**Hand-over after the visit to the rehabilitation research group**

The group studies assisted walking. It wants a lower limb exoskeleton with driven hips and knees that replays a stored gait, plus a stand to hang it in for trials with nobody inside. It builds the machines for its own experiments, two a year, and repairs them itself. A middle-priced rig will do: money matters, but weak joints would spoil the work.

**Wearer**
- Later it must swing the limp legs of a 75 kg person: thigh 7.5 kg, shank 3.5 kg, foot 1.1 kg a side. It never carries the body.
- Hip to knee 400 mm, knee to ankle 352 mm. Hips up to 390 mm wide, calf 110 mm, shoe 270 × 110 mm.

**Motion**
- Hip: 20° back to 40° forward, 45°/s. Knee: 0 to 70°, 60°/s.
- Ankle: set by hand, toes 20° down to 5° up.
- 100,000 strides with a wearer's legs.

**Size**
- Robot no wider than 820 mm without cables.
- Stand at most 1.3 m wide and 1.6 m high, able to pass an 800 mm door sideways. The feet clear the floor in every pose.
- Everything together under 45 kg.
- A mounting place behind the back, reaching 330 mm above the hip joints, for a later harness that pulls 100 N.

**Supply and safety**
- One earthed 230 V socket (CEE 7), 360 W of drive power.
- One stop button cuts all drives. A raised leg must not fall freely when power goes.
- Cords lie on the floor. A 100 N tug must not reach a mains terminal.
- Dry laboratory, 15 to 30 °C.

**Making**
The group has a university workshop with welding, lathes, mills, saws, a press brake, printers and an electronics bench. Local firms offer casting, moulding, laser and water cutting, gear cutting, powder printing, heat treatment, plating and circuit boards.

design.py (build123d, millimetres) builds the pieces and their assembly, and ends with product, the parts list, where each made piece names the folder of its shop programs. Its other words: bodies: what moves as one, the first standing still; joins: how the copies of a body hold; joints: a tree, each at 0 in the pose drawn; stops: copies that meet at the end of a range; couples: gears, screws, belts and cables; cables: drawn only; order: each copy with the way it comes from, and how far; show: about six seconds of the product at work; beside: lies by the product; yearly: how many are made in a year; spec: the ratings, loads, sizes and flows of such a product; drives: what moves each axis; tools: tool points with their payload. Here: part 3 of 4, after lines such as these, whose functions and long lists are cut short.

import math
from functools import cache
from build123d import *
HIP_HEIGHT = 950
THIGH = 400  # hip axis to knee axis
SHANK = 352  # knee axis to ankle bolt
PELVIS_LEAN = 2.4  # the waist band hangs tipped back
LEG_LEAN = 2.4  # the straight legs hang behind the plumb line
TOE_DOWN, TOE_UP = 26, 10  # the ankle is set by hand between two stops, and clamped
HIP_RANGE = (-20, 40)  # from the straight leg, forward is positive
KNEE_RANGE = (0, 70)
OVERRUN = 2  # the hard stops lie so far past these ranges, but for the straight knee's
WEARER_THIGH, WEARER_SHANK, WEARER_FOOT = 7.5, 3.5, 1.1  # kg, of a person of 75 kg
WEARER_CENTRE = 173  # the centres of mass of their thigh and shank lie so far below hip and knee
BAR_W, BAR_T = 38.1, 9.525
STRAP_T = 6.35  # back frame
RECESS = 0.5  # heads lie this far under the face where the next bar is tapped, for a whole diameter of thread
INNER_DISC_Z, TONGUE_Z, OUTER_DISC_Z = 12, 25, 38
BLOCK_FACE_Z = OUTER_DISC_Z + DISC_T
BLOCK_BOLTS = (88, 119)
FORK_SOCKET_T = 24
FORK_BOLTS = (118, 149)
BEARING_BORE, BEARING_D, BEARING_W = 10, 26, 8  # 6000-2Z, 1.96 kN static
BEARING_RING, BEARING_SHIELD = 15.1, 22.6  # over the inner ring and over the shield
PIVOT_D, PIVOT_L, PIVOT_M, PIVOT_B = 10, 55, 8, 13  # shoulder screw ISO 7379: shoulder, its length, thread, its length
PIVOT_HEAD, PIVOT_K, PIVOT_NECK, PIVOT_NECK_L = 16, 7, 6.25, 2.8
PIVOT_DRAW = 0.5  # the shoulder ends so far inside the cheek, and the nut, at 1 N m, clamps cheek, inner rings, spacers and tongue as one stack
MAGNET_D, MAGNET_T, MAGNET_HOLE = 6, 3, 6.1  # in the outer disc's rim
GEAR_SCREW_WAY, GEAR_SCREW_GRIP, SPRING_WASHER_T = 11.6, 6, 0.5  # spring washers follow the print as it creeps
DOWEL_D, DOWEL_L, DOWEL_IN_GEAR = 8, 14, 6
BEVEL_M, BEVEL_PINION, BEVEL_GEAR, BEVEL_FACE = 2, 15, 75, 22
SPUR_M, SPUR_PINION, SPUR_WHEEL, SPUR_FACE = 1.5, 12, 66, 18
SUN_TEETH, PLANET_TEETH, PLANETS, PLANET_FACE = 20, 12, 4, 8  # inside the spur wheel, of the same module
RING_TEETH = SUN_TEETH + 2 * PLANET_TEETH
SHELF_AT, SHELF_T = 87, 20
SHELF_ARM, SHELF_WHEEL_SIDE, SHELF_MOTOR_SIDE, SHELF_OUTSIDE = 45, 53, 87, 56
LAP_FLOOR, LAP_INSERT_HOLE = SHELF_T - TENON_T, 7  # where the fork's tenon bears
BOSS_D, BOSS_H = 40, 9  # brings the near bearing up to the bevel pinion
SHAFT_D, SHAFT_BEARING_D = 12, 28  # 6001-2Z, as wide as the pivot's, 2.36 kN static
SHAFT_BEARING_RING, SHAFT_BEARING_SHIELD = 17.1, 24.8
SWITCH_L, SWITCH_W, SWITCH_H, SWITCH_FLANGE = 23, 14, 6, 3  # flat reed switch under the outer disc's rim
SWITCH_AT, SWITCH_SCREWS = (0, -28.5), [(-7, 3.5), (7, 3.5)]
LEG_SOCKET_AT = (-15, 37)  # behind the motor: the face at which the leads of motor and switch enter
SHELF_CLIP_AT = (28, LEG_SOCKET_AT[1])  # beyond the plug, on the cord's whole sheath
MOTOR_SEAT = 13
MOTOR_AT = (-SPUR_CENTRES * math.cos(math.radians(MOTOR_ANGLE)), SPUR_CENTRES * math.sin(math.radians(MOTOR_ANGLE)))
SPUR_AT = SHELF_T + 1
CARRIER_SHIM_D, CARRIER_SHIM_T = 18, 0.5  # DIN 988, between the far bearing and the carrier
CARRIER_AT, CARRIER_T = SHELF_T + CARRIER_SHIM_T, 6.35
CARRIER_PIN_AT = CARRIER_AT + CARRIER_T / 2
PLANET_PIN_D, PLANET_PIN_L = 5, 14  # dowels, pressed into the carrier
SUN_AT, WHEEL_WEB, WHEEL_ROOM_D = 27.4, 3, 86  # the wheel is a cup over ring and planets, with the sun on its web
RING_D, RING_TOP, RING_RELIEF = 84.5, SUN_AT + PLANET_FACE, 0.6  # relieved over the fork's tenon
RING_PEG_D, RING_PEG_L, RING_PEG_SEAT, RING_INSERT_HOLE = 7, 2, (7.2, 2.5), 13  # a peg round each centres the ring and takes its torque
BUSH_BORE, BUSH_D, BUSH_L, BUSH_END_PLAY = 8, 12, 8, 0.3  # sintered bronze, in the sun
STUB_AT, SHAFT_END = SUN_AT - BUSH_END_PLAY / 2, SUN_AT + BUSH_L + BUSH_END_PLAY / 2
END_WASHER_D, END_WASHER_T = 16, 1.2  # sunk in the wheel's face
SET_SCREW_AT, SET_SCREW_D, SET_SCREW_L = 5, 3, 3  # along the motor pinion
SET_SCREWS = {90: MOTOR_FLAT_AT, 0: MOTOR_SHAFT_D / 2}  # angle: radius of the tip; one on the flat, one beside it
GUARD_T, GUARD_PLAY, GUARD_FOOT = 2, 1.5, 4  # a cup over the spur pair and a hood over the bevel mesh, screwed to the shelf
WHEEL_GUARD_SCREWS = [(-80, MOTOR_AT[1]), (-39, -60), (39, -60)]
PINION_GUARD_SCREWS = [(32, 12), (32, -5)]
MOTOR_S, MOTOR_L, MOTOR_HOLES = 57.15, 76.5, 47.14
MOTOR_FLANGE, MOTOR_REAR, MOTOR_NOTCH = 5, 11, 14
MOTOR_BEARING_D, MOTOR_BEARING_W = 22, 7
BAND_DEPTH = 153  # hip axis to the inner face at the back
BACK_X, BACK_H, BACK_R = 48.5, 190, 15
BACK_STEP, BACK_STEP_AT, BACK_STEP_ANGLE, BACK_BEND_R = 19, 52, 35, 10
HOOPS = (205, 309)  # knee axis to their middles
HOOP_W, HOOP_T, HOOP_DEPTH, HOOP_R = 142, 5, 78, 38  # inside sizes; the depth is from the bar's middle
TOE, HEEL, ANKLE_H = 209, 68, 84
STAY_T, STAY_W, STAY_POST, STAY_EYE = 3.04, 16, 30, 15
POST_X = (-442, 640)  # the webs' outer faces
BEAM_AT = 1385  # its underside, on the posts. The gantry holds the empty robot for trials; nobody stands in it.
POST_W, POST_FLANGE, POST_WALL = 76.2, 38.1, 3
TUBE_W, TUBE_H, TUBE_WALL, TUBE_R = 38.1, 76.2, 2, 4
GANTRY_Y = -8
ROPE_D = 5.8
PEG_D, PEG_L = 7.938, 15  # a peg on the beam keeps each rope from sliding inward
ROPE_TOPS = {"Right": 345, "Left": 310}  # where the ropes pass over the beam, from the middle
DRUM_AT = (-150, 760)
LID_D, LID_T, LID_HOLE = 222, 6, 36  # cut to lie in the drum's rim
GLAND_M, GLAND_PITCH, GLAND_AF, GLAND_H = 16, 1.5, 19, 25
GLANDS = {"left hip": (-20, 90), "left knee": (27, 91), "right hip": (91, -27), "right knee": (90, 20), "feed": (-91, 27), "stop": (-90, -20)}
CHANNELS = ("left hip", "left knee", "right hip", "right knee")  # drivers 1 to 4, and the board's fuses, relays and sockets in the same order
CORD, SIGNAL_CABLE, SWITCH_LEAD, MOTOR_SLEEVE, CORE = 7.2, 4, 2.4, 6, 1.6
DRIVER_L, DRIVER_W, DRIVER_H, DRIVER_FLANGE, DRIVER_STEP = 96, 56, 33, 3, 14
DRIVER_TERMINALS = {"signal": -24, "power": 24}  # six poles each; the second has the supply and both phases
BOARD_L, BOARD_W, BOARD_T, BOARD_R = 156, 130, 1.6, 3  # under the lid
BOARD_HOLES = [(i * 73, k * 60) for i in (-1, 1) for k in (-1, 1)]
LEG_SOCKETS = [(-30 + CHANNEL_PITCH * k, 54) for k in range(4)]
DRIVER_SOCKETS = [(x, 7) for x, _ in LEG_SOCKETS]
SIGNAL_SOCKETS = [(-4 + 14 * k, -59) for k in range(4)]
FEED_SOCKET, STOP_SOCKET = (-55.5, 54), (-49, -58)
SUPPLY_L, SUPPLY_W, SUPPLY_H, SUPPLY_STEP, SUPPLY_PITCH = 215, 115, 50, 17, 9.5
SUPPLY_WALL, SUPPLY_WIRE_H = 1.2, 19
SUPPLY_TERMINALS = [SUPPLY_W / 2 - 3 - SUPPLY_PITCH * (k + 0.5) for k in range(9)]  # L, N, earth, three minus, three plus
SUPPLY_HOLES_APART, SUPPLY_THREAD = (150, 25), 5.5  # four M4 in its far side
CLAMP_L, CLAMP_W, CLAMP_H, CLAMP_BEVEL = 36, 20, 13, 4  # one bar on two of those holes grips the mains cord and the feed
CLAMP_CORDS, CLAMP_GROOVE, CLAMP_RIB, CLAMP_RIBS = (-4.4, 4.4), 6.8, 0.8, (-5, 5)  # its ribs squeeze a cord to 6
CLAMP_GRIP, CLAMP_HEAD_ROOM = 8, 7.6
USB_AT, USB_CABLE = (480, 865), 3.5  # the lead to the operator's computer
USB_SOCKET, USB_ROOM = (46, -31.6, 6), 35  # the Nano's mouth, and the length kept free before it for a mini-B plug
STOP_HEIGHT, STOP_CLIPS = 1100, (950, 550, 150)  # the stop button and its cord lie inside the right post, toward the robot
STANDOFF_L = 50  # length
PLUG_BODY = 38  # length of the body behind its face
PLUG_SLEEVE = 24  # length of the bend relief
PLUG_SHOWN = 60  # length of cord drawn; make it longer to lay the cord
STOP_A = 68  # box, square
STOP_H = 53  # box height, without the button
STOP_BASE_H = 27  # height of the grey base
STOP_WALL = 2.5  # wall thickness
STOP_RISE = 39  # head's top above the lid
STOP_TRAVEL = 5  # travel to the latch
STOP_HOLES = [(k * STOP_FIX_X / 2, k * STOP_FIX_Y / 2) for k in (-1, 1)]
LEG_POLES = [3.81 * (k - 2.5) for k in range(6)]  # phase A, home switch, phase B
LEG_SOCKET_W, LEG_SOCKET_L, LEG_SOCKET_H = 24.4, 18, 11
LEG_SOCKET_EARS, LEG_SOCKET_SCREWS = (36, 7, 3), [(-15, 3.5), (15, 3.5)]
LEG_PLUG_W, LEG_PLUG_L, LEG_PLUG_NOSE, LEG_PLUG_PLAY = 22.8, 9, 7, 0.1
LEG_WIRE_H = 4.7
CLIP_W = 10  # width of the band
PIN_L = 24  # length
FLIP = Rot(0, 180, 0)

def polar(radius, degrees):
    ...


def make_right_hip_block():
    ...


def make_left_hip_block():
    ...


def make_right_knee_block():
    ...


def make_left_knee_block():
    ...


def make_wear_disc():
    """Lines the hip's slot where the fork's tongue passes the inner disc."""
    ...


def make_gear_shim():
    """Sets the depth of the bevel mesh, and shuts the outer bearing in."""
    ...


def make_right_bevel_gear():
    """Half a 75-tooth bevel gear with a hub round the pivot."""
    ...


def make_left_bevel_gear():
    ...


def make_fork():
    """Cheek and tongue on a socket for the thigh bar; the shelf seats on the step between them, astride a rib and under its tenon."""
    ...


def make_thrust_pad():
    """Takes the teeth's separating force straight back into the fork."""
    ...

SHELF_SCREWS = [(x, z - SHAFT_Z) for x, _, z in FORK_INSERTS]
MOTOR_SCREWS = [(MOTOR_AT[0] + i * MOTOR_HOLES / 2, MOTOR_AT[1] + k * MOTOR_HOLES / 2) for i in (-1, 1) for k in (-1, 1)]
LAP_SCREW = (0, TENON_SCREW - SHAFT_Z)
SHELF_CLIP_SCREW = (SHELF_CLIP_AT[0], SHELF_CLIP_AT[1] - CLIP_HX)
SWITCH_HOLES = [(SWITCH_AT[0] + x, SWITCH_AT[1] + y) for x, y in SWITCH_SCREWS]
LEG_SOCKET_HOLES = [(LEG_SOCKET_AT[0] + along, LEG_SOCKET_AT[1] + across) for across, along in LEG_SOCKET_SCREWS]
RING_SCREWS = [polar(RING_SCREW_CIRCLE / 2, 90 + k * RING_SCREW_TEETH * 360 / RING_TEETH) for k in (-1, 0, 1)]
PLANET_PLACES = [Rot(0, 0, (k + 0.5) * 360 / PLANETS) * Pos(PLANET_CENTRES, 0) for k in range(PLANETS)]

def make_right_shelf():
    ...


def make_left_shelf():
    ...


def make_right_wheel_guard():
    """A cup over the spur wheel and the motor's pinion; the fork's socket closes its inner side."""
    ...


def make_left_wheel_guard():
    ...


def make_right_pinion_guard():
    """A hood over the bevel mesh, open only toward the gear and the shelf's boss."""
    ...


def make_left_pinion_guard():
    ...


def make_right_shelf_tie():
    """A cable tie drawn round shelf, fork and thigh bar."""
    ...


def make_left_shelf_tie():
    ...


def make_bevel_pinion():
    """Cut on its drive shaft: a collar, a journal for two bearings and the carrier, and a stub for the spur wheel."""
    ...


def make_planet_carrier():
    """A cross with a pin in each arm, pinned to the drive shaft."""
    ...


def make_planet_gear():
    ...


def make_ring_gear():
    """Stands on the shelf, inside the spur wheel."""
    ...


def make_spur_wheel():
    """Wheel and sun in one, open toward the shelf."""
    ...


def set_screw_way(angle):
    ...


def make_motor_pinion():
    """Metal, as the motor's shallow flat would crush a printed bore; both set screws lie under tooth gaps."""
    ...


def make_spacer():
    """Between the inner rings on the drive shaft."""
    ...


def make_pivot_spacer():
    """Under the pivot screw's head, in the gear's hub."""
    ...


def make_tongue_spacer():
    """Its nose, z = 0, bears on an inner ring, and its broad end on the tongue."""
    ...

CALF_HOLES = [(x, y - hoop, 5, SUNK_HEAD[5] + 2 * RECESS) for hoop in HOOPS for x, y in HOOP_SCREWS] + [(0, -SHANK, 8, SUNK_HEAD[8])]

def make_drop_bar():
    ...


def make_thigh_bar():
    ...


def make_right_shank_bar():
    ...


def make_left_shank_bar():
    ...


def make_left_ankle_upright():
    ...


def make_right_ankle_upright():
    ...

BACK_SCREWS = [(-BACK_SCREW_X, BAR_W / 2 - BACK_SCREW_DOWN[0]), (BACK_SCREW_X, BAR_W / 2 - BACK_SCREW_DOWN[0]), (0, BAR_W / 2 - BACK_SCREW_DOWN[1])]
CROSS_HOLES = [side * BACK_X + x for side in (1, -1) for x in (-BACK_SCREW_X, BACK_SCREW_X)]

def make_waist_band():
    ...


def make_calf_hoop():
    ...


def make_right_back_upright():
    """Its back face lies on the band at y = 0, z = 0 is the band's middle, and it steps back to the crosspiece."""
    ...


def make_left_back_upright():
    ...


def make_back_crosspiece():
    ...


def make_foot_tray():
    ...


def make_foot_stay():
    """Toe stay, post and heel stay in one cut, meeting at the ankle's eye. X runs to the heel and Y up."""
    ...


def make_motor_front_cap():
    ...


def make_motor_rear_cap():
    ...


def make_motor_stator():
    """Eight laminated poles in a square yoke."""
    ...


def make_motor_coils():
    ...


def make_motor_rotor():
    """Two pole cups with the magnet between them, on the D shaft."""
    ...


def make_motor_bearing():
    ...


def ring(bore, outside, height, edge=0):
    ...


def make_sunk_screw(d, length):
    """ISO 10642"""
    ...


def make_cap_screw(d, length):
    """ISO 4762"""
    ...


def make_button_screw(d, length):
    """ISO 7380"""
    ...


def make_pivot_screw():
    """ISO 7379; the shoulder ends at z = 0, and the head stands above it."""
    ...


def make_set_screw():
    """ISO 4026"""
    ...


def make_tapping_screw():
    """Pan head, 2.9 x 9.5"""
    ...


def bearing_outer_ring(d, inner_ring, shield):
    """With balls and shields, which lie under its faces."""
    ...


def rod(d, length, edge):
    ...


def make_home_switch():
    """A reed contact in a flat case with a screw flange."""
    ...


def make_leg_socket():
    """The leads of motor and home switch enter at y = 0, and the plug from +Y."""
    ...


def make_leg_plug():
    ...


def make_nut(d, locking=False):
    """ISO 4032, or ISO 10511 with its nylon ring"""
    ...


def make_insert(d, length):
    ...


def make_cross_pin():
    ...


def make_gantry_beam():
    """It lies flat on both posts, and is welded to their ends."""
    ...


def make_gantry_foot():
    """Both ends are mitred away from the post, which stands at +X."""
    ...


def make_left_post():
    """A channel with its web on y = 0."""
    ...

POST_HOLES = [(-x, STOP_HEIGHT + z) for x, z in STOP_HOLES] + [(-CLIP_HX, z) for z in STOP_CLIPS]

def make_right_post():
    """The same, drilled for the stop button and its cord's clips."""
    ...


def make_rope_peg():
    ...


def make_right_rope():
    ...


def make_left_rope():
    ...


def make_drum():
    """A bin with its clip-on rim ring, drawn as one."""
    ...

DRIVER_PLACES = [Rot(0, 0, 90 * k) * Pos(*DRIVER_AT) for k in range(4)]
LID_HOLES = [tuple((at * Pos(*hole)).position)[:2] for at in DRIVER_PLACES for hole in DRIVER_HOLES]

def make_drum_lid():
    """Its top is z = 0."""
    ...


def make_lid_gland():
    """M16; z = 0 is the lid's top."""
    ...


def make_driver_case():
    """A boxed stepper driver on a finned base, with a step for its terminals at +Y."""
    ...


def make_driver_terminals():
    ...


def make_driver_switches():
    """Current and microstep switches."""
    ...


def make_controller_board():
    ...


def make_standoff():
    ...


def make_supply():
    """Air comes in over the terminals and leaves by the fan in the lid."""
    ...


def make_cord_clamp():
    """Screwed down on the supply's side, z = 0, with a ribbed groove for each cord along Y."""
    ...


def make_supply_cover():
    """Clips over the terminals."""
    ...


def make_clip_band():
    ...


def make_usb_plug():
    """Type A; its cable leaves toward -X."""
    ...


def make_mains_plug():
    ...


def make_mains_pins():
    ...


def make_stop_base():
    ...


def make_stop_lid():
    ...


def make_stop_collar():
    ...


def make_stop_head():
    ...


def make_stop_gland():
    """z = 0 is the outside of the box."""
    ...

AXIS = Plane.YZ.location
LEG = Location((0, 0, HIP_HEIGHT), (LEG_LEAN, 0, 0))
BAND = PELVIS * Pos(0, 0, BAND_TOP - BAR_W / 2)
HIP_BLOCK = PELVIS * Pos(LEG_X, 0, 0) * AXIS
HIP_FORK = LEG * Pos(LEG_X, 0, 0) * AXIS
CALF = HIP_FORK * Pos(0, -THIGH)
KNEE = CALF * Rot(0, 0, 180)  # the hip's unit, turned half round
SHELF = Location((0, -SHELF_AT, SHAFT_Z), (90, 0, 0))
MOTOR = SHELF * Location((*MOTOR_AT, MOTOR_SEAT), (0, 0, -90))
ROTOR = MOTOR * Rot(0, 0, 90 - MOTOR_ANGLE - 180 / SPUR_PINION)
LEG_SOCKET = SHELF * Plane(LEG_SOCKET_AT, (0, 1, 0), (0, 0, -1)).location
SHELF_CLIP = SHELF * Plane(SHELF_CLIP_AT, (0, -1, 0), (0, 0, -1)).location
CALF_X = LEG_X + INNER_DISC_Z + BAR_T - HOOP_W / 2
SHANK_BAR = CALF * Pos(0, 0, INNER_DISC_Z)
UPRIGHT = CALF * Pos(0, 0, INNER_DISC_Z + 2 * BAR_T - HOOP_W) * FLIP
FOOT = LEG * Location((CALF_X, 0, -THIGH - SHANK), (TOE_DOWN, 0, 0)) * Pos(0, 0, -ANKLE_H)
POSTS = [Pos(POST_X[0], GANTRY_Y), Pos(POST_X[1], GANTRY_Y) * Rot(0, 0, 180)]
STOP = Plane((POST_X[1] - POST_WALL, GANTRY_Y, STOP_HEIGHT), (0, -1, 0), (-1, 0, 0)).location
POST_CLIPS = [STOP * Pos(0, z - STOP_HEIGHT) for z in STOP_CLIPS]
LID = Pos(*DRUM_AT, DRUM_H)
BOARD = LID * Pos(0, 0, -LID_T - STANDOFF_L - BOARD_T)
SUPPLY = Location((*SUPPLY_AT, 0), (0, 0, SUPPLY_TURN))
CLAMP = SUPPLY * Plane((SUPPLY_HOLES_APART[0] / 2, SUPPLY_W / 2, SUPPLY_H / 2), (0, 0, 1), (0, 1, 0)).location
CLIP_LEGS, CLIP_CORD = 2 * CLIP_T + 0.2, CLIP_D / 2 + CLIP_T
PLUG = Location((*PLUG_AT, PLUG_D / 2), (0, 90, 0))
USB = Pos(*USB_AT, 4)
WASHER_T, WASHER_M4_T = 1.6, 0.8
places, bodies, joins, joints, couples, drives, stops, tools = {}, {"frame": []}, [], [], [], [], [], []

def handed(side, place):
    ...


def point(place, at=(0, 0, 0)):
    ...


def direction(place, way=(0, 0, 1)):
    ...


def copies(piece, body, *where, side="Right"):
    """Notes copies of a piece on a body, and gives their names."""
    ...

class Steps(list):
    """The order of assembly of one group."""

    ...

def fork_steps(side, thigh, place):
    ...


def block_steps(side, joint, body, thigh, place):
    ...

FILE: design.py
def drive_steps(side, name, thigh, place):
    """The shelf with its motor, home switch, socket, both pinions and the planets' carrier."""
    steps, spider, motor = Steps(side), Steps(side), Steps(side)
    shelf_at, motor_at, pinion_at = place * SHELF, place * MOTOR, place * ROTOR * Pos(0, 0, SPUR_AT - MOTOR_SEAT)
    shaft_body, rotor_body = f"{name} shaft", f"{name} rotor"
    shelf, = steps.fit(f"{side} shelf", thigh, shelf_at)
    steps.inserts("Insert M4x6", thigh, shelf, *[shelf_at * Pos(x, y, MOTOR_SEAT) * FLIP for x, y in MOTOR_SCREWS],
                  *[shelf_at * Pos(*at) * FLIP for at in (SHELF_CLIP_SCREW, *PINION_GUARD_SCREWS)])
    steps.inserts("Insert M4x6", thigh, shelf, *[shelf_at * Pos(*at, SHELF_T) for at in WHEEL_GUARD_SCREWS])
    steps.inserts("Insert M5x6", thigh, shelf, shelf_at * Pos(*LAP_SCREW, LAP_FLOOR))
    steps.inserts("Insert M3x6", thigh, shelf, *[shelf_at * Pos(x, y, SHELF_T - RING_PEG_SEAT[1]) for x, y in RING_SCREWS])
    rings = [steps.bearing(shelf, thigh, shaft_body, shelf_at * Pos(0, 0, -BOSS_H) * FLIP, "Shaft bearing")]
    steps.fit("Spacer", shaft_body, shelf_at * Pos(0, 0, SHELF_T - BEARING_W) * FLIP, way=(0, 0, -1), travel=20)  # its lead-in meets the shaft
    rings.append(steps.bearing(shelf, thigh, shaft_body, shelf_at * Pos(0, 0, SHELF_T), "Shaft bearing"))
    steps.fit("Home switch", thigh, shelf_at * Pos(*SWITCH_AT) * FLIP, travel=20)
    steps.fit("Tapping screw", thigh, *[shelf_at * Pos(x, y, -SWITCH_FLANGE) * FLIP for x, y in SWITCH_HOLES], travel=20)
    steps.put([copies(f"Leg {half}", thigh, place * LEG_SOCKET, side=side)[0] for half in ("socket", "plug")], place * LEG_SOCKET, travel=20)
    steps.fit("Tapping screw", thigh, *[shelf_at * Pos(x, y, -LEG_SOCKET_EARS[2]) * FLIP for x, y in LEG_SOCKET_HOLES], travel=20)
    bevel, = steps.fit("Bevel pinion", shaft_body, shelf_at, way=(0, 0, -1), travel=60)
    steps.fit(f"{side} pinion guard", thigh, shelf_at, way=(0, 0, -1), travel=45)
    steps.fit("Cap screw M4x10", thigh, *[shelf_at * Pos(x, y, -GUARD_FOOT) * FLIP for x, y in PINION_GUARD_SCREWS])
    steps.fit("Carrier shim", shaft_body, shelf_at * Pos(0, 0, SHELF_T), travel=25)
    carrier, = spider.fit("Planet carrier", shaft_body, shelf_at)
    joins.extend([pin, carrier, "press"] for pin in spider.fit("Planet pin", shaft_body, *[shelf_at * at * Pos(0, 0, CARRIER_AT) for at in PLANET_PLACES], travel=15))
    steps.group(f"{name} carrier", spider, shelf_at, travel=25)
    pin, = steps.fit("Cross pin", shaft_body, shelf_at * Location((PIN_L / 2, 0, CARRIER_PIN_AT), (0, 90, 0)))
    joins.append([pin, carrier, "press"])
    joins.extend([other, bevel, "press"] for other in (*rings, pin))
    case = [copies(f"Motor {part}", thigh, motor_at, side=side)[0] for part in ("stator", "coils", "front cap", "rear cap")]
    case += copies("Motor bearing", thigh, motor_at * Pos(0, 0, -1 - MOTOR_BEARING_W), motor_at * Pos(0, 0, 3 - MOTOR_L), side=side)
    rotor, = copies("Motor rotor", rotor_body, place * ROTOR, side=side)
    motor.put([*case, rotor], motor_at)
    pinion, = motor.fit("Motor pinion", rotor_body, pinion_at)
    for angle, tip in SET_SCREWS.items():  # both sides share one pinion, so its screws are not mirrored
        motor.fit("Set screw M3x3", rotor_body, pinion_at * set_screw_way(angle if side == "Right" else 180 - angle) * Pos(0, 0, tip + SET_SCREW_L), travel=15)
    steps.group(f"{name} motor", motor, motor_at, (0, 0, -1))
    steps.fit("Cap screw M4x12", thigh, *[shelf_at * Pos(x, y, MOTOR_SEAT - MOTOR_FLANGE) * FLIP for x, y in MOTOR_SCREWS], travel=90)
    steps.clips("Cap screw M4x10", thigh, place * SHELF_CLIP)
    for body, at in ((shaft_body, shelf_at), (f"{name} sun", shelf_at), (rotor_body, motor_at)):
        joints.append({"name": body, "type": "hinge", "on": thigh, "moves": body, "at": point(handed(side, at)), "axis": direction(handed(side, at))})
    return steps, shelf, bevel, pinion, [case[0], rotor]


def add_planets(steps, name, thigh, shelf_at):
    """Ring and planets, packed with silicone grease, and over them the spur wheel with its sun."""
    side, shaft, sun, hub, planets = steps.side, f"{name} shaft", f"{name} sun", Steps(steps.side), {}
    ring_gear, = steps.fit("Ring gear", thigh, shelf_at, travel=25)
    steps.fit("Sunk screw M3x25", thigh, *[shelf_at * Pos(x, y, RING_TOP) for x, y in RING_SCREWS])
    for k, place in enumerate(PLANET_PLACES):
        body, at = f"{name} planet {k + 1}", shelf_at * place * Pos(0, 0, SUN_AT)
        planets[body], = steps.fit("Planet gear", body, at, travel=20)
        joints.append({"name": body, "type": "hinge", "on": shaft, "moves": body, "at": point(handed(side, at)), "axis": direction(handed(side, at))})
        couples.append({"follows": body, "drive": shaft, "ratio": -RING_TEETH / PLANET_TEETH, "between": [planets[body], ring_gear], "planet": True})
    wheel, = hub.fit("Spur wheel", sun, shelf_at)
    joins.append([hub.fit("Wheel bush", sun, shelf_at * Pos(0, 0, SUN_AT), way=(0, 0, -1), travel=20)[0], wheel, "press"])
    steps.group(f"{name} wheel", hub, shelf_at, travel=25)
    steps.fit("End washer", shaft, shelf_at * Pos(0, 0, SHAFT_END), travel=20)
    steps.fit("Button screw M4x6", shaft, shelf_at * Pos(0, 0, SHAFT_END + END_WASHER_T), travel=20)
    steps.fit(f"{side} wheel guard", thigh, shelf_at, travel=30)
    steps.fit("Cap screw M4x10", thigh, *[shelf_at * Pos(x, y, SHELF_T + GUARD_FOOT) for x, y in WHEEL_GUARD_SCREWS])
    couples.append({"follows": sun, "drive": shaft, "ratio": 1 + RING_TEETH / SUN_TEETH, "between": [wheel, planets[body]], "planet": True})
    return wheel


def add_joint(steps, joint, fork, fork_at, block_at):
    """Builds a hip or a knee onto its fork."""
    side, hip = steps.side, joint == "hip"
    name, thigh, shelf_at = f"{side.lower()} {joint}", f"{side.lower()} thigh", fork_at * SHELF
    body, offset_angle = ("frame", PELVIS_LEAN + LEG_LEAN) if hip else (f"{side.lower()} shank", 0)
    back, front = [angle + offset_angle for angle in (HIP_RANGE if hip else KNEE_RANGE)]
    joints.append({"name": name, "type": "hinge", "on": body if hip else thigh, "moves": thigh if hip else body, "at": point(handed(side, fork_at), (0, 0, TONGUE_Z)),
                   "axis": [-1 if hip else 1, 0, 0], "range": [back, front]})
    block_group, part, gear = block_steps(side, joint, body, thigh, block_at)
    steps.group(f"{name} block", block_group, fork_at, (0, 1, 0), 130)
    pivot = Steps(side)
    pivot.fit("Pivot screw", thigh, fork_at * Pos(0, 0, PIVOT_DRAW))
    pivot.fit("Pivot spacer", thigh, fork_at * Pos(0, 0, BLOCK_FACE_Z), way=(0, 0, -1), travel=75)
    steps.group(f"{name} pivot", pivot, fork_at, travel=85)
    steps.fit("Washer M8", thigh, fork_at * FLIP, travel=20)
    steps.fit("Lock nut M8", thigh, fork_at * Pos(0, 0, -WASHER_T) * FLIP, travel=20)
    drive, shelf, bevel, pinion, motor = drive_steps(side, name, thigh, fork_at)
    steps.group(f"{name} drive", drive, fork_at)
    steps.fit("Sunk screw M5x30", thigh, *[shelf_at * Pos(x, y, SHELF_T) for x, y in SHELF_SCREWS], travel=90)
    steps.fit("Sunk screw M5x16", thigh, shelf_at * Pos(*LAP_SCREW, SHELF_T), travel=90)
    wheel = add_planets(steps, name, thigh, shelf_at)
    tie, = copies(f"{side} shelf tie", thigh, shelf_at, side=side)
    steps.append({"put": [tie], "in_place": "tied"})
    joins.append([tie, shelf, "tie"])
    couples.append({"follows": f"{name} shaft", "drive": name, "ratio": BEVEL_GEAR / BEVEL_PINION * (1 if side == "Right" else -1), "between": [bevel, gear]})
    couples.append({"follows": f"{name} rotor", "drive": f"{name} sun", "ratio": -SPUR_WHEEL / SPUR_PINION, "between": [pinion, wheel]})
    rated, peak, speed = (50, 67, 45) if hip else (27, 36, 60)  # the knee's driver is set to less current
    drives.append({"joint": name, "by": motor, "rated": rated, "peak": peak, "speed": speed})
    stops.extend({"joint": name, "at": at, "between": [part, fork]} for at in (back - OVERRUN * hip, front + OVERRUN))


def calf_steps(side, shank):
    steps, foot, foot_at = Steps(side), Steps(), handed(side, FOOT)
    ankle, foot_body, stays = f"{side.lower()} ankle", f"{side.lower()} foot", []
    shank_bar, = steps.fit(f"{side} shank bar", shank, SHANK_BAR)
    hoops = steps.put(copies("Calf hoop", shank, *[LEG * Pos(CALF_X, 0, -THIGH - hoop) for hoop in HOOPS], side=side), LEG, (0, 1, 0), 60)
    steps.fit("Sunk screw M5x14", shank, *[SHANK_BAR * Pos(x, y, RECESS) * FLIP for x, y, size, _ in CALF_HOLES if size == 5], travel=25)
    steps.fit(f"{side} ankle upright", shank, UPRIGHT, way=(0, 0, -1))
    steps.fit("Sunk screw M5x14", shank, *[UPRIGHT * Pos(-x, y, RECESS) * FLIP for x, y, size, _ in CALF_HOLES if size == 5], travel=25)
    tray, = foot.fit("Foot tray", foot_body, foot_at)
    for x, way in ((HOOP_W / 2, 1), (-HOOP_W / 2 - STAY_T, -1)):
        stays += foot.fit("Foot stay", foot_body, foot_at * Pos(x, 0) * AXIS, way=(0, 0, way))
        joins.append([stays[-1], tray, "weld"])  # TIG fillets
    steps.group(foot_body, foot, LEG, (0, 0, -1))
    for bar_at in (SHANK_BAR, UPRIGHT):
        steps.fit("Sunk screw M8x25", shank, bar_at * Pos(0, -SHANK) * FLIP, travel=30)
        steps.fit("Washer M8", shank, bar_at * Pos(0, -SHANK, BAR_T + STAY_T), travel=20)
        steps.fit("Lock nut M8", shank, bar_at * Pos(0, -SHANK, BAR_T + STAY_T + WASHER_T), travel=20)
    outer_stay, swing = stays[side == "Left"], [0, TOE_DOWN + TOE_UP]
    joints.append({"name": ankle, "type": "hinge", "on": shank, "moves": foot_body, "at": point(foot_at, (0, 0, ANKLE_H)), "axis": [-1, 0, 0], "range": swing, "holds_by": [outer_stay, shank_bar]})
    stops.extend({"joint": ankle, "at": at, "between": [outer_stay, hoops[-1]]} for at in swing)
    tools.append({"on": tray, "at": point(foot_at), "payload_kg": WEARER_FOOT})
    tools.append({"on": shank_bar, "at": point(handed(side, SHANK_BAR), (0, -WEARER_CENTRE, 0)), "payload_kg": WEARER_SHANK})
    return steps


def leg_steps(side):
    steps, thigh, shank = Steps(side), f"{side.lower()} thigh", f"{side.lower()} shank"
    thigh_bar, = steps.fit("Thigh bar", thigh, HIP_FORK)
    tools.append({"on": thigh_bar, "at": point(handed(side, HIP_FORK), (0, -WEARER_CENTRE, 0)), "payload_kg": WEARER_THIGH})
    forks = {}
    for joint, place in (("hip", HIP_FORK), ("knee", KNEE)):
        group, forks[joint] = fork_steps(side, thigh, place)
        steps.group(f"{side.lower()} {joint} fork", group, place)
        steps.bar_bolts("Sunk screw M6x35", thigh, place, [-y for y in FORK_BOLTS], FORK_SOCKET_T, 0)
    add_joint(steps, "hip", forks["hip"], HIP_FORK, HIP_BLOCK)
    add_joint(steps, "knee", forks["knee"], KNEE, KNEE)
    steps.group(f"{side.lower()} calf", calf_steps(side, shank), CALF, (0, 0, -1), 30)
    steps.bar_bolts("Sunk screw M6x50", shank, KNEE, BLOCK_BOLTS, BLOCK_FACE_Z, INNER_DISC_Z)
    return steps


def robot_steps():
    steps = Steps()
    band, = steps.fit("Waist band", "frame", BAND)
    for steps.side in ("Right", "Left"):
        joins.append([steps.fit("Drop bar", "frame", HIP_BLOCK * Pos(0, 0, INNER_DISC_Z))[0], band, "weld"])  # TIG fillets
    for steps.side in ("Right", "Left"):
        upright = BAND * Pos(BACK_X, BAND_DEPTH)
        steps.fit(f"{steps.side} back upright", "frame", upright, way=(0, -1, 0))
        steps.fit("Sunk screw M6x12", "frame", *[upright * Location((x, RECESS - STRAP_T, z), (90, 0, 0)) for x, z in BACK_SCREWS], travel=20)
    steps.fit("Back crosspiece", "frame", BAND * Location((0, BAND_DEPTH + BACK_STEP + STRAP_T, BACK_H), (90, 0, 0)), way=(0, 0, -1))
    steps.fit("Sunk screw M6x12", "frame", *[BAND * Location((x, BAND_DEPTH + BACK_STEP - STRAP_T + RECESS, BACK_H), (90, 0, 0)) for x in CROSS_HOLES], travel=20)
    for steps.side in ("Right", "Left"):
        steps.group(f"{steps.side.lower()} leg", leg_steps(steps.side), HIP_BLOCK, travel=30)
        steps.bar_bolts("Sunk screw M6x50", "frame", HIP_BLOCK, BLOCK_BOLTS, BLOCK_FACE_Z, INNER_DISC_Z)
    return steps


def gantry_steps():
    steps = Steps()
    beam, = steps.fit("Gantry beam", "frame", Location((sum(POST_X) / 2, GANTRY_Y, BEAM_AT + TUBE_W / 2), (0, 0, 90)) * Rot(0, 90, 0))
    pegs = [Pos(way * (ROPE_TOPS[side] - (ROPE_D + PEG_D) / 2), GANTRY_Y, BEAM_AT + TUBE_W) for side, way in (("Right", 1), ("Left", -1))]
    joins.extend([peg, beam, "weld"] for peg in steps.fit("Rope peg", "frame", *pegs))
    for side, at in zip(("Left", "Right"), POSTS):
        post, = steps.fit(f"{side} post", "frame", at * Rot(0, 0, -90), way=(0, 0, -1), travel=60)
        foot, = steps.fit("Gantry foot", "frame", at * Pos(-TUBE_W / 2, 0, TUBE_H / 2), way=(-1, 0, 0))
        joins.extend([[post, beam, "weld"], [foot, post, "weld"]])  # MIG fillets
    return steps


def lid_steps():
    steps = Steps()
    steps.fit("Drum lid", "frame", LID)
    steps.fit("Lid gland", "frame", *[LID * Pos(*at) for at in GLANDS.values()], travel=20)
    steps.fit("Standoff", "frame", *[BOARD * Pos(x, y, BOARD_T) for x, y in BOARD_HOLES], way=(0, 0, -1))
    steps.fit("Sunk screw M3x12", "frame", *[LID * Pos(*at) for at in BOARD_HOLES], travel=20)
    for at in DRIVER_PLACES:
        steps.put([copies(f"Driver {part}", "frame", LID * at)[0] for part in ("case", "terminals", "switches")], LID)
    steps.fit("Cap screw M3x12", "frame", *[LID * Pos(x, y, DRIVER_FLANGE) for x, y in LID_HOLES], travel=50)
    steps.fit("Nut M3", "frame", *[LID * Pos(x, y, -LID_T) * FLIP for x, y in LID_HOLES], travel=20)
    steps.fit("Controller board", "frame", BOARD, way=(0, 0, -1))
    steps.fit("Cap screw M3x6", "frame", *[BOARD * Pos(*at) * FLIP for at in BOARD_HOLES], travel=20)
    return steps


order, station = Steps(), Steps()
order.group("gantry", gantry_steps())
station.fit("Stop base", "frame", STOP)
station.fit("Stop gland", "frame", STOP * Location((0, -STOP_A / 2, STOP_BASE_H / 2), (90, 0, 0)))  # the upper entry stays plugged
order.group("stop station", station, STOP)
order.fit("Cap screw M4x12", "frame", *[STOP * Pos(x, y, STOP_WALL) for x, y in STOP_HOLES])
order.clips("Cap screw M4x12", "frame", *POST_CLIPS)
order.fit("Lock nut M4", "frame", *[STOP * Pos(-x, z - STOP_HEIGHT, -POST_WALL) * FLIP for x, z in POST_HOLES])
order.put(copies("Stop lid", "frame", STOP) + copies("Stop collar", "frame", STOP) + copies("Stop head", "stop head", STOP), STOP)
joins.append(["Stop gland-1", "Stop base-1", "press"])  # it clicks in behind the wall
order.group("robot", robot_steps(), way=(0, -1, 0), travel=300)
for k, hand in enumerate(("Right", "Left")):
    order.append({"put": copies(f"{hand} rope", "frame", Pos(0, 0, HIP_HEIGHT)), "in_place": "tied"})
    joins += [[f"{hand} rope-1", other, "tie"] for other in (f"Drop bar-{k + 1}", "Gantry beam-1")]
order.fit("Drum", "frame", Pos(*DRUM_AT), way=(0, 1, 0), travel=100)
order.group("lid", lid_steps(), travel=80)
order.put(copies("Supply", "frame", SUPPLY) + copies("Supply cover", "frame", SUPPLY), SUPPLY)
order.fit("Cord clamp", "frame", CLAMP)
order.fit("Cap screw M4x12", "frame", *[CLAMP * Pos(k * SUPPLY_HOLES_APART[1] / 2, 0, CLAMP_GRIP) for k in (-1, 1)])
order.fit("USB plug", "frame", USB)
order.put(copies("Mains plug", "frame", PLUG) + copies("Mains pins", "frame", PLUG), Location())
joins.append(["Drum lid-1", "Drum-1", "rests"])
joints.append({"name": "stop button", "type": "slide", "on": "frame", "moves": "stop head", "at": point(STOP, (0, 0, STOP_H + STOP_RISE)), "axis": direction(STOP, (0, 0, -1)),
               "range": [0, STOP_TRAVEL], "holds_by": ["Stop collar-1", "Stop head-1"]})


# ---------------------------------------------------------------- cables

def cable(d, route, finish="black rubber"):
    """A cable through (body, place, point) or (body, place, point, direction), both in that place's coordinates."""
    at = [Vector(point(stop[1], stop[2])) for stop in route]
    legs = [(b - a).normalized() for a, b in zip(at, at[1:])]
    means = [legs[max(k - 1, 0)] + legs[min(k, len(legs) - 1)] for k in range(len(route))]
    ways = [direction(stop[1], stop[3]) if len(stop) > 3 else (mean.X, mean.Y, mean.Z * (p.Z > 3 * CORD)) for stop, p, mean in zip(route, at, means)]  # level on the floor
    return {"d": d, "finish": finish, "through": [[stop[0], list(p), [round(v, 4) for v in Vector(way).normalized()]] for stop, p, way in zip(route, at, ways)]}


WORLD, UP, DOWN = Location(), (0, 0, 1), (0, 0, -1)
STRIPPED, CORES = -10, 0.6  # so far under the lid's top the sheaths end, and the cores go on in a bundle of this share of their diameter


def hanging(*points):
    return [("frame", WORLD, p) for p in points]


def lying(*points):
    return hanging(*[(x, y, CORD / 2 + lift) for x, y, lift in points])


def on_shelf(channel, *route):
    """Points, each with its direction, in the coordinates of a right shelf."""
    side, joint = channel.split()
    at, hand = handed(side.title(), (HIP_FORK if joint == "hip" else KNEE) * SHELF), 1 if side == "right" else -1
    return [(f"{side} thigh", at, *[(hand * x, y, z) for x, y, z in stop]) for stop in route]


AHEAD, OUTWARD = (1, 0, 0), (0, 1, 0)
PLUG_BACK, SHEATH_END = LEG_SOCKET_AT[0] + LEG_SOCKET_L + LEG_PLUG_L, SHELF_CLIP_AT[0] - CLIP_W / 2 - 2
MOTOR_LEADS = {0: "black", 1: "green", 4: "red", 5: "blue"}  # by pole


def shelf_wiring(channel):
    """The motor's four leads, sleeved over its cap, and the switch's two end in the socket; the six cores of the leg's cord in the plug."""
    (x, y), (socket_x, line), z, bend = MOTOR_AT, LEG_SOCKET_AT, MOTOR_SEAT + 7 - MOTOR_L, 3 * MOTOR_SLEEVE
    face, riser, top, gutter = x - MOTOR_S / 2, x + MOTOR_S / 2 + MOTOR_SLEEVE / 2 + 1, z - 27, -BOSS_D / 2 - 3
    sleeve = [((face - 4, y, top + bend), DOWN), ((face - 4 + bend, y, top), AHEAD), ((riser - bend, y + 2, top), AHEAD), ((riser, y + 6, top + bend), (0, 0.3, 1)), ((riser, line, -24), UP)]
    lead = [((-SWITCH_L / 2, SWITCH_AT[1] - SWITCH_W / 4, -SWITCH_H / 2), (-1, 0, 0)), ((gutter, SWITCH_AT[1] + 8, -2), OUTWARD), ((gutter, line - 12, -2), OUTWARD)]
    poles = [[((end, line + across, -LEG_WIRE_H), AHEAD) for end in (socket_x, PLUG_BACK)] for across in LEG_POLES]
    runs = [(MOTOR_SLEEVE, sleeve, "black rubber"), (SWITCH_LEAD, lead, "black rubber")]
    for k, (pole, colour) in enumerate(MOTOR_LEADS.items()):
        runs.append((CORE, [((face + 2, y + 2 * k - 3, z), (-1, 0, 0)), ((face - 4, y + k - 1.5, top + bend), DOWN)], f"{colour} plastic"))
        runs.append((CORE, [sleeve[-1], poles[pole][0]], f"{colour} plastic"))
    runs += [(SWITCH_LEAD / 2, [lead[-1], ends[0]], "white plastic") for pole, ends in enumerate(poles) if pole not in MOTOR_LEADS]
    runs += [(CORE, [ends[1], ((SHEATH_END, line + LEG_POLES[pole] / 4, -CLIP_CORD), AHEAD)], f"{MOTOR_LEADS.get(pole, 'white')} plastic") for pole, ends in enumerate(poles)]
    return [cable(d, on_shelf(channel, *route), finish) for d, route, finish in runs]


def from_plug(channel):
    """From the sheath's end through the shelf's clip, and downward."""
    (x, y), bend = SHELF_CLIP_AT, 3 * CORD
    route = [((along, y, -CLIP_CORD), AHEAD) for along in (SHEATH_END, x + CLIP_W / 2)]
    if channel.endswith("hip"):
        return on_shelf(channel, *route, ((SHELF_WHEEL_SIDE, y - 4, -CLIP_CORD), (1, -0.3, 0)), ((85, 18, 22), (0.4, -0.2, 1)), ((125, -2, 135), (0.45, 0, 1)))
    return on_shelf(channel, *route, ((x + CLIP_W / 2 + bend, y, -CLIP_CORD - bend), DOWN), ((x + CLIP_W / 2, y, -CLIP_CORD - 2 * bend - 2), (-1, 0, -0.3)), ((-45, y - 7, -135), (-0.3, 0, -1)))


def into_gland(name, dx, dy):
    """Over the drum's rim from the side (dx, dy), and down through a gland."""
    (x, y), bend = GLANDS[name], 30
    return [("frame", LID, (x + dx * bend, y + dy * bend, GLAND_H + bend), (-dx, -dy, 0)), ("frame", LID, (x, y, GLAND_H), DOWN), ("frame", LID, (x, y, STRIPPED), DOWN)]


def backward(route):
    return [(*stop[:3], *[tuple(-v for v in way) for way in stop[3:]]) for stop in route[::-1]]


def to_socket(at, socket):
    """From a place under the lid to a plug on the board."""
    return [("frame", LID, (*at, STRIPPED), DOWN), ("frame", LID, (*[(a + b) / 2 for a, b in zip(at, socket)], -25)), ("frame", BOARD, (*socket, BOARD_T + 10), DOWN)]


def driver_cable(k, terminal, socket, d, finish):
    """Through its own place in the lid's hole, and over driver k to its terminals."""
    at, x, z, bend = LID * DRIVER_PLACES[k], DRIVER_TERMINALS[terminal], DRIVER_STEP + 5, 3 * d
    slot = polar(12.5, 90 * k + (45 if terminal == "power" else 90))
    route = [("frame", LID, (*slot, STRIPPED), UP), ("frame", LID, (*slot, DRIVER_H - 6), UP), ("frame", at, (x / 2 - 14, -12, DRIVER_H + bend)),
             ("frame", at, (x, DRIVER_W / 2, z + 2 * bend), (0, 1, 0)), ("frame", at, (x, DRIVER_W / 2 + bend, z + bend), DOWN), ("frame", at, (x, DRIVER_W / 2, z), (0, -1, 0))]
    return [cable(round(CORES * d, 1), to_socket(slot, socket), finish), cable(d, route, finish)]


def at_supply(k, out=0):
    """At terminal k, or between two, and so far out in front of it."""
    return "frame", SUPPLY, (SUPPLY_L / 2 - 4 + out, SUPPLY_TERMINALS[0] - k * SUPPLY_PITCH, SUPPLY_WIRE_H), (-1, 0, 0)


def through_clamp(x):
    return [("frame", CLAMP, (x, y, CORD / 2), (0, 1, 0)) for y in (-CLAMP_W, CLAMP_W)]


def by_supply(*route):
    return [("frame", SUPPLY, *stop) for stop in route]


# The legs' cables stay outside the lanes in which the feet swing, or cross them on the floor behind the heels.
LEG_ROUTES = {
    "left hip": hanging((-320, 330, 450), (-315, 600, 300), (-285, 800, 325)) + into_gland("left hip", -1, 0),
    "left knee": hanging((-340, 200, 200)) + lying((-345, 380, 0), (-430, 560, 0), (-380, 800, 0), (-220, 945, 0)) + hanging((-130, 935, 130), (-123, 912, 290)) + into_gland("left knee", 0, 1),
    "right hip": hanging((312, 290, 400)) + lying((305, 440, 0), (360, 570, 0), (430, 480, 0), (330, 410, 8), (170, 450, 0), (40, 490, 0))
    + hanging((10, 600, 130), (3, 715, 290)) + into_gland("right hip", 1, 0),
    "right knee": hanging((325, 200, 200)) + lying((310, 350, 0), (385, 500, 8), (435, 410, 8), (345, 335, 8), (200, 390, 0), (20, 450, 0))
    + hanging((35, 620, 130), (8, 765, 290)) + into_gland("right knee", 1, 0),
}

cables = [
    *[cable(CORD, from_plug(name) + LEG_ROUTES[name]) for name in CHANNELS],
    *[one for name in CHANNELS for one in shelf_wiring(name)],
    *[cable(round(CORES * CORD, 1), to_socket(GLANDS[name], socket)) for name, socket in zip((*CHANNELS, "feed", "stop"), (*LEG_SOCKETS, FEED_SOCKET, STOP_SOCKET))],
    *[one for k, socket in enumerate(DRIVER_SOCKETS) for one in driver_cable(k, "power", socket, CORD, "black rubber")],
    *[one for k, socket in enumerate(SIGNAL_SOCKETS) for one in driver_cable(k, "signal", socket, SIGNAL_CABLE, "grey plastic")],
    cable(CORD, backward(into_gland("feed", -1, 0)) + hanging((-302, 795, 280), (-305, 850, 110)) + lying((-250, 915, 8), (-90, 915, 0), (-5, 790, 0))
          + by_supply(((-50, 75, 22),)) + through_clamp(CLAMP_CORDS[1]) + by_supply(((150, 58, 30),), ((180, 28, 24), (0, -1, 0))) + [at_supply(5.5, 45), at_supply(5.5, 16)]),
    *[cable(2.8, [at_supply(5.5, 16), at_supply(k)], f"{colour} plastic") for k, colour in ((5, "black"), (6, "red"))],
    cable(CORD, backward(into_gland("stop", -1, 0)) + hanging((-302, 745, 280), (-325, 800, 110)) + lying((-290, 930, 8), (-60, 965, 0), (220, 770, 0), (500, 580, 0), (545, 250, 0), (550, 25, 0))
          + [("frame", at, (0, y, CLIP_CORD), (0, 1, 0)) for at in POST_CLIPS[::-1] for y in (-CLIP_W, CLIP_W)]
          + [("frame", STOP, (0, y, STOP_BASE_H / 2), (0, 1, 0)) for y in (-60, -25)] + [("frame", STOP, (0, 0, STOP_H - 10), UP)]),
    cable(USB_CABLE, [("frame", BOARD, USB_SOCKET, (1, 0, 0)), *[("frame", BOARD, (USB_SOCKET[0] + USB_ROOM + x, USB_SOCKET[1], USB_SOCKET[2] + z), way)
                                                                for x, z, way in ((0, 0, (1, 0, 0)), (14, 16, UP), (0, 32, (-1, 0.3, 0)))],
                      ("frame", LID, (18, -6, -20)), ("frame", LID, (0, 0, -2), UP), ("frame", LID, (0, 0, 55), UP), ("frame", LID, (45, 45, 90)), ("frame", LID, (120, 110, 0))]
          + lying((30, 920, 8), (150, 980, 0), (230, 1010, 0), (311, 932, 0), (350, 838, 0)) + [("frame", USB, (0, 0, 0), (1, 0, 0))]),
    cable(CORD, [("frame", PLUG, (0, 0, PLUG_BODY + PLUG_SLEEVE + PLUG_SHOWN), UP), *lying((-40, 900, 16), (35, 790, 0)), *by_supply(((-30, 85, 8),)), *through_clamp(CLAMP_CORDS[0]),
                 *by_supply(((140, 89, 17), AHEAD), ((162, 67, 16), (0, -1, 0))), at_supply(0.5, 36), at_supply(0.5, 14)]),
    *[cable(3.4, [at_supply(0.5, 14), at_supply(k)], f"{colour} plastic") for k, colour in enumerate(("brown", "blue"))],
    cable(2.4, [at_supply(0.5, 14), *by_supply(((110, 45, 11), DOWN), ((117, 40, 3), (1, -0.6, 0)), ((126, 32, 10), UP)), at_supply(2, 14), at_supply(2)], "green plastic"),
]

GAIT = [(-10, 14), (14, 58), (38, 48), (32, 4), (18, 10), (4, 4)]
STANCES = [GAIT[k] + GAIT[k - 3] for k in range(6)] + [(0, 0, 0, 0)]
show = [{"move": dict(zip(("right hip", "right knee", "left hip", "left knee"), stance)), "seconds": 0.9, "steady": True} for stance in STANCES]


def put(name, piece):
    return [place * piece for place in places[name]]


if __name__ == "__main__":
    assembly = Compound(children=[
        *put("Waist band", make_waist_band()),  # Waist band
        *put("Drop bar", make_drop_bar()),  # Drop bar
        *put("Right back upright", make_right_back_upright()),  # Right back upright
        *put("Left back upright", make_left_back_upright()),  # Left back upright
        *put("Back crosspiece", make_back_crosspiece()),  # Back crosspiece
        *put("Right hip block", make_right_hip_block()),  # Right hip block
        *put("Left hip block", make_left_hip_block()),  # Left hip block
        *put("Right knee block", make_right_knee_block()),  # Right knee block
        *put("Left knee block", make_left_knee_block()),  # Left knee block
        *put("Wear disc", make_wear_disc()),  # Wear disc
        *put("Gear shim", make_gear_shim()),  # Gear shim
        *put("Right bevel gear", make_right_bevel_gear()),  # Right bevel gear
        *put("Left bevel gear", make_left_bevel_gear()),  # Left bevel gear
        *put("Fork", make_fork()),  # Fork
        *put("Thrust pad", make_thrust_pad()),  # Thrust pad
        *put("Tongue spacer", make_tongue_spacer()),  # Tongue spacer
        *put("Pivot spacer", make_pivot_spacer()),  # Pivot spacer
        *put("Spacer", make_spacer()),  # Spacer
        *put("Right shelf", make_right_shelf()),  # Right shelf
        *put("Left shelf", make_left_shelf()),  # Left shelf
        *put("Right wheel guard", make_right_wheel_guard()),  # Right wheel guard
        *put("Left wheel guard", make_left_wheel_guard()),  # Left wheel guard
        *put("Right pinion guard", make_right_pinion_guard()),  # Right pinion guard
        *put("Left pinion guard", make_left_pinion_guard()),  # Left pinion guard
        *put("Right shelf tie", make_right_shelf_tie()),  # Right shelf tie
        *put("Left shelf tie", make_left_shelf_tie()),  # Left shelf tie
        *put("Bevel pinion", make_bevel_pinion()),  # Bevel pinion
        *put("Planet carrier", make_planet_carrier()),  # Planet carrier
        *put("Planet gear", make_planet_gear()),  # Planet gear
        *put("Ring gear", make_ring_gear()),  # Ring gear
        *put("Spur wheel", make_spur_wheel()),  # Spur wheel
        *put("Motor pinion", make_motor_pinion()),  # Motor pinion
        *put("Thigh bar", make_thigh_bar()),  # Thigh bar
        *put("Right shank bar", make_right_shank_bar()),  # Right shank bar
        *put("Left shank bar", make_left_shank_bar()),  # Left shank bar
        *put("Right ankle upright", make_right_ankle_upright()),  # Right ankle upright
        *put("Left ankle upright", make_left_ankle_upright()),  # Left ankle upright
        *put("Calf hoop", make_calf_hoop()),  # Calf hoop
        *put("Foot tray", make_foot_tray()),  # Foot tray
        *put("Foot stay", make_foot_stay()),  # Foot stay
        *put("Motor stator", make_motor_stator()),  # Motor stator
        *put("Motor coils", make_motor_coils()),  # Motor coils
        *put("Motor front cap", make_motor_front_cap()),  # Motor front cap
        *put("Motor rear cap", make_motor_rear_cap()),  # Motor rear cap
        *put("Motor bearing", make_motor_bearing()),  # Motor bearing
        *put("Motor rotor", make_motor_rotor()),  # Motor rotor
        *put("Left post", make_left_post()),  # Left post
        *put("Right post", make_right_post()),  # Right post
        *put("Rope peg", make_rope_peg()),  # Rope peg
        *put("Gantry foot", make_gantry_foot()),  # Gantry foot
        *put("Gantry beam", make_gantry_beam()),  # Gantry beam
        *put("Right rope", make_right_rope()),  # Right rope
        *put("Left rope", make_left_rope()),  # Left rope
        *put("Drum", make_drum()),  # Drum
        *put("Drum lid", make_drum_lid()),  # Drum lid
        *put("Lid gland", make_lid_gland()),  # Lid gland
        *put("Driver case", make_driver_case()),  # Driver case
        *put("Driver terminals", make_driver_terminals()),  # Driver terminals
        *put("Driver switches", make_driver_switches()),  # Driver switches
        *put("Controller board", make_controller_board()),  # Controller board
        *put("Standoff", make_standoff()),  # Standoff
        *put("Supply", make_supply()),  # Supply
        *put("Supply cover", make_supply_cover()),  # Supply cover
        *put("Cord clamp", make_cord_clamp()),  # Cord clamp
        *put("USB plug", make_usb_plug()),  # USB plug
        *put("Mains plug", make_mains_plug()),  # Mains plug
        *put("Mains pins", make_mains_pins()),  # Mains pins
        *put("Stop base", make_stop_base()),  # Stop base
        *put("Stop gland", make_stop_gland()),  # Stop gland
        *put("Stop lid", make_stop_lid()),  # Stop lid
        *put("Stop collar", make_stop_collar()),  # Stop collar
        *put("Stop head", make_stop_head()),  # Stop head
        *put("Cross pin", make_cross_pin()),  # Cross pin
        *put("Gear dowel", rod(DOWEL_D, DOWEL_L, 0.8)),  # Gear dowel
        *put("Planet pin", rod(PLANET_PIN_D, PLANET_PIN_L, 0.5)),  # Planet pin
        *put("Carrier shim", ring(SHAFT_D + 0.1, CARRIER_SHIM_D, CARRIER_SHIM_T)),  # Carrier shim
        *put("Wheel bush", ring(BUSH_BORE, BUSH_D, BUSH_L, 0.4)),  # Wheel bush
        *put("End washer", ring(4.3, END_WASHER_D, END_WASHER_T)),  # End washer
        *put("Pivot screw", make_pivot_screw()),  # Pivot screw
        *put("Magnet", rod(MAGNET_D, MAGNET_T, 0.2)),  # Magnet
        *put("Home switch", make_home_switch()),  # Home switch
        *put("Leg socket", make_leg_socket()),  # Leg socket
        *put("Leg plug", make_leg_plug()),  # Leg plug
        *put("Tapping screw", make_tapping_screw()),  # Tapping screw
        *put("Bearing outer ring", bearing_outer_ring(BEARING_D, BEARING_RING, BEARING_SHIELD)),  # Bearing outer ring
        *put("Bearing inner ring", ring(BEARING_BORE, BEARING_RING, BEARING_W)),  # Bearing inner ring
        *put("Shaft bearing outer ring", bearing_outer_ring(SHAFT_BEARING_D, SHAFT_BEARING_RING, SHAFT_BEARING_SHIELD)),  # Shaft bearing outer ring
        *put("Shaft bearing inner ring", ring(SHAFT_D, SHAFT_BEARING_RING, BEARING_W)),  # Shaft bearing inner ring
        *put("Insert M3x6", make_insert(3, 6)),  # Insert M3x6
        *put("Insert M4x6", make_insert(4, 6)),  # Insert M4x6
        *put("Insert M5x6", make_insert(5, 6)),  # Insert M5x6
        *put("Insert M5x10", make_insert(5, 10)),  # Insert M5x10
        *put("Set screw M3x3", make_set_screw()),  # Set screw M3x3
        *put("Cord clip", make_clip_band()),  # Cord clip
        *put("Washer M4", ring(4.3, 9, WASHER_M4_T)),  # Washer M4
        *put("Spring washer M5", ring(5.3, 10, SPRING_WASHER_T)),  # Spring washer M5
        *put("Washer M6", ring(6.4, 12, WASHER_T)),  # Washer M6
        *put("Washer M8", ring(8.4, 16, WASHER_T)),  # Washer M8
        *put("Lock nut M6", make_nut(6, locking=True)),  # Lock nut M6
        *put("Lock nut M8", make_nut(8, locking=True)),  # Lock nut M8
        *put("Lock nut M4", make_nut(4, locking=True)),  # Lock nut M4
        *put("Nut M3", make_nut(3)),  # Nut M3
        *put("Sunk screw M3x12", make_sunk_screw(3, 12)),  # Sunk screw M3x12
        *put("Sunk screw M3x25", make_sunk_screw(3, 25)),  # Sunk screw M3x25
        *put("Button screw M4x6", make_button_screw(4, 6)),  # Button screw M4x6
        *put("Button screw M5x12", make_button_screw(5, 12)),  # Button screw M5x12
        *put("Sunk screw M5x14", make_sunk_screw(5, 14)),  # Sunk screw M5x14
        *put("Sunk screw M5x16", make_sunk_screw(5, 16)),  # Sunk screw M5x16
        *put("Sunk screw M5x30", make_sunk_screw(5, 30)),  # Sunk screw M5x30
        *put("Sunk screw M6x12", make_sunk_screw(6, 12)),  # Sunk screw M6x12
        *put("Sunk screw M6x35", make_sunk_screw(6, 35)),  # Sunk screw M6x35
        *put("Sunk screw M6x50", make_sunk_screw(6, 50)),  # Sunk screw M6x50
        *put("Sunk screw M8x25", make_sunk_screw(8, 25)),  # Sunk screw M8x25
        *put("Cap screw M3x6", make_cap_screw(3, 6)),  # Cap screw M3x6
        *put("Cap screw M3x12", make_cap_screw(3, 12)),  # Cap screw M3x12
        *put("Cap screw M4x10", make_cap_screw(4, 10)),  # Cap screw M4x10
        *put("Cap screw M4x12", make_cap_screw(4, 12)),  # Cap screw M4x12
    ])


def made(name, material, finish, **more):
    return {name: {"folder": name.lower().replace(" ", "_"), "material": material, "finish": finish, **more}}


def bought(name, sold_as, finish, material=None, grams=None, **more):
    return {name: {"bought": sold_as, "finish": finish, **({"material": material, "grams": grams} if material else {}), **more}}


def tapped(d, pitch, start, end):
    return {"male": False, "d": d, "pitch": pitch, "from": list(start), "to": list(end)}


MOTOR_NAME = "NEMA 23 stepper motor 57 x 76, D shaft 8, 2 N m, 4 A"
DRIVER_NAME = "boxed stepper driver 9 to 42 V, 4 A, step and direction"
SUPPLY_NAME = "metal-cased switching supply 36 V 10 A, 360 W, 215 x 115 x 50, with mains fuse and fan"
PLUG_NAME = "European mains plug CEE 7/7, 10 A, 2 m cord 3 x 1 mm2"
LEG_PLUG_NAME = "pluggable screw terminal block, 6 poles, 3.81 mm, 8 A: flanged socket with terminals, and keyed plug"
STOP_NAME = "emergency stop station 68 x 68, 40 mm head, 2 NC"
PRINTED = ["Ring gear"] + [f"{side} {piece}" for side in ("Right", "Left") for piece in ("hip block", "knee block", "shelf", "wheel guard", "pinion guard")]
FLAT_BAR = ["Drop bar", "Thigh bar", "Waist band"] + [f"{side} {piece}" for side in ("Right", "Left") for piece in ("shank bar", "ankle upright")]
SCREWS = {"Sunk": "ISO10642", "Cap": "ISO4762", "Button": "ISO7380", "Set": "ISO4026"}

entries = [
    *[made(name, "ABS", "white plastic") for name in PRINTED],  # printed solid, but for the knee blocks: half filled inside their walls, and drawn solid
    *[made(f"{side} bevel gear", "alloy steel 42CrMo4", "white paint") for side in ("Right", "Left")],  # 30 HRC as sold; the flanks are left bare, and run in white grease
    *[made(name, "aluminium 6061-T6", "aluminium") for name in (*FLAT_BAR, "Motor pinion")],
    made("Calf hoop", "aluminium 6063-T6", "aluminium"),
    *[made(name, "aluminium 5052-H32", "aluminium") for name in ("Right back upright", "Left back upright", "Back crosspiece")],
    *[made(name, "mild steel S235", "black paint") for name in ("Foot tray", "Foot stay", "Left post", "Right post", "Gantry foot", "Gantry beam", "Rope peg")],
    *[made(name, "stainless steel 303", "stainless steel") for name in ("Spacer", "Pivot spacer", "Tongue spacer")],
    made("Thrust pad", "PTFE", "white plastic"),
    made("Gear shim", "PET", "white plastic"),
    made("Cord clamp", "ABS", "black plastic"),
    made("Bevel pinion", "alloy steel 42CrMo4", "blackened steel"),  # 30 HRC in the core, nitrided
    made("Planet carrier", "structural steel S355", "blackened steel"),
    made("Planet gear", "acetal (POM)", "white plastic"),
    *[made(name, "PA12", "white plastic") for name in ("Fork", "Spur wheel")],
    made("Wear disc", "ABS", "#cfc48c plastic"),
    made("Drum lid", "ABS", "black plastic"),
    made("Controller board", "FR4", "green"),
    # On the robot, screws without a lock nut have a nylon locking patch; bought by their plain standard
    *[bought(name, f"{SCREWS[name.split()[0]]} {name.split()[2]}", "blackened steel") for name in places if " screw " in name],
    bought("Pivot screw", "shoulder screw 10 x 55, M8, ISO 7379, 12.9", "blackened steel", "alloy steel 12.9", 48.2,
           threads=[{"male": True, "d": PIVOT_M, "pitch": 1.25, "from": [0, 0, -PIVOT_NECK_L], "to": [0, 0, -PIVOT_B]}]),
    bought("Tapping screw", "TAPPING 2.9x9.5", "zinc steel"),
    bought("Gear dowel", "ISO2338 8x14", "steel"),
    bought("Planet pin", "ISO2338 5x14", "steel"),
    bought("Carrier shim", "shim ring 12 x 18 x 0.5, steel, DIN 988", "steel", "steel strip, cold rolled", 0.555),
    bought("Wheel bush", "sintered bronze bush 8 x 12 x 8", "bronze", "sintered bronze SINT-A50, oil-soaked", 3.32),
    bought("End washer", "large or penny washer M4, 16 x 1.2, blackened steel", "blackened steel", "mild steel", 1.76),
    bought("Magnet", "MAGNET 6x3", "nickel"),
    bought("Home switch", "reed switch in a flat screw-on case 23 x 14 x 6, 1 NO, 0.5 A, with leads", "white plastic", "ABS", 3),
    bought("Leg socket", LEG_PLUG_NAME, "#d9d9d4 plastic", "PA6", 8),
    bought("Leg plug", LEG_PLUG_NAME, "#d9d9d4 plastic", "PA6", 4),
    bought("Lid gland", "GLAND M16", "black plastic"),
    bought("Lock nut M6", "ISO7040 M6", "blackened steel"),
    bought("Lock nut M8", "ISO7040 M8", "blackened steel"),
    bought("Lock nut M4", "ISO10511 M4", "zinc steel"),
    bought("Washer M4", "ISO7089 M4", "zinc steel"),
    bought("Nut M3", "ISO4032 M3", "zinc steel"),
    bought("Spring washer M5", "DIN137 M5", "blackened steel"),
    bought("Washer M6", "ISO7089 M6", "blackened steel"),
    bought("Washer M8", "ISO7089 M8", "zinc steel"),
    bought("Insert M3x6", "INSERT M3x6", "brass"),
    bought("Insert M4x6", "INSERT M4x6", "brass"),
    bought("Insert M5x6", "INSERT M5x6", "brass"),
    bought("Insert M5x10", "INSERT M5x10", "brass"),
    bought("Bearing outer ring", "BEARING 6000", "steel"),
    bought("Bearing inner ring", "BEARING 6000", "steel"),
    bought("Shaft bearing outer ring", "BEARING 6001", "steel"),
    bought("Shaft bearing inner ring", "BEARING 6001", "steel"),
    bought("Cross pin", "slotted spring pin ISO 8752 4 x 24, heavy duty, 11.24 kN", "oiled spring steel", "spring steel", 1.4, flexible=True),
    bought("Standoff", "hexagon standoff M3 x 50, female-female, 5.5 across flats, brass", "brass", "brass", 10.4,
           threads=[tapped(3, 0.5, (0, 0, 0), (0, 0, 8)), tapped(3, 0.5, (0, 0, STANDOFF_L), (0, 0, STANDOFF_L - 8))]),
    bought("Motor stator", MOTOR_NAME, "black paint", "laminated steel", 540),
    bought("Motor coils", MOTOR_NAME, "copper", "copper", 100),
    bought("Motor rotor", MOTOR_NAME, "steel", "steel", 304),
    bought("Motor bearing", MOTOR_NAME, "steel", "steel", 12),
    bought("Motor front cap", MOTOR_NAME, "aluminium", "die-cast aluminium", 44),
    bought("Motor rear cap", MOTOR_NAME, "aluminium", "die-cast aluminium", 48),
    *[bought(f"{side} shelf tie", "cable tie 7.6 x 550, nylon, 540 N", "#f1eedd plastic", "pa66", 8) for side in ("Right", "Left")],
    *[bought(f"{side} rope", "rope of twisted cotton twine 6 mm, 2 m", "#cdc0b0 fabric", "cotton twine", 35) for side in ("Right", "Left")],
    bought("Drum", "round office bin 13 l with rim ring, 245 x 285", "black plastic", "PP", 550),
    bought("Driver case", DRIVER_NAME, "black paint", "aluminium", 180),
    bought("Driver terminals", DRIVER_NAME, "#2f9e6e plastic", "PA6", 18),
    bought("Driver switches", DRIVER_NAME, "red plastic", "PA6", 2),
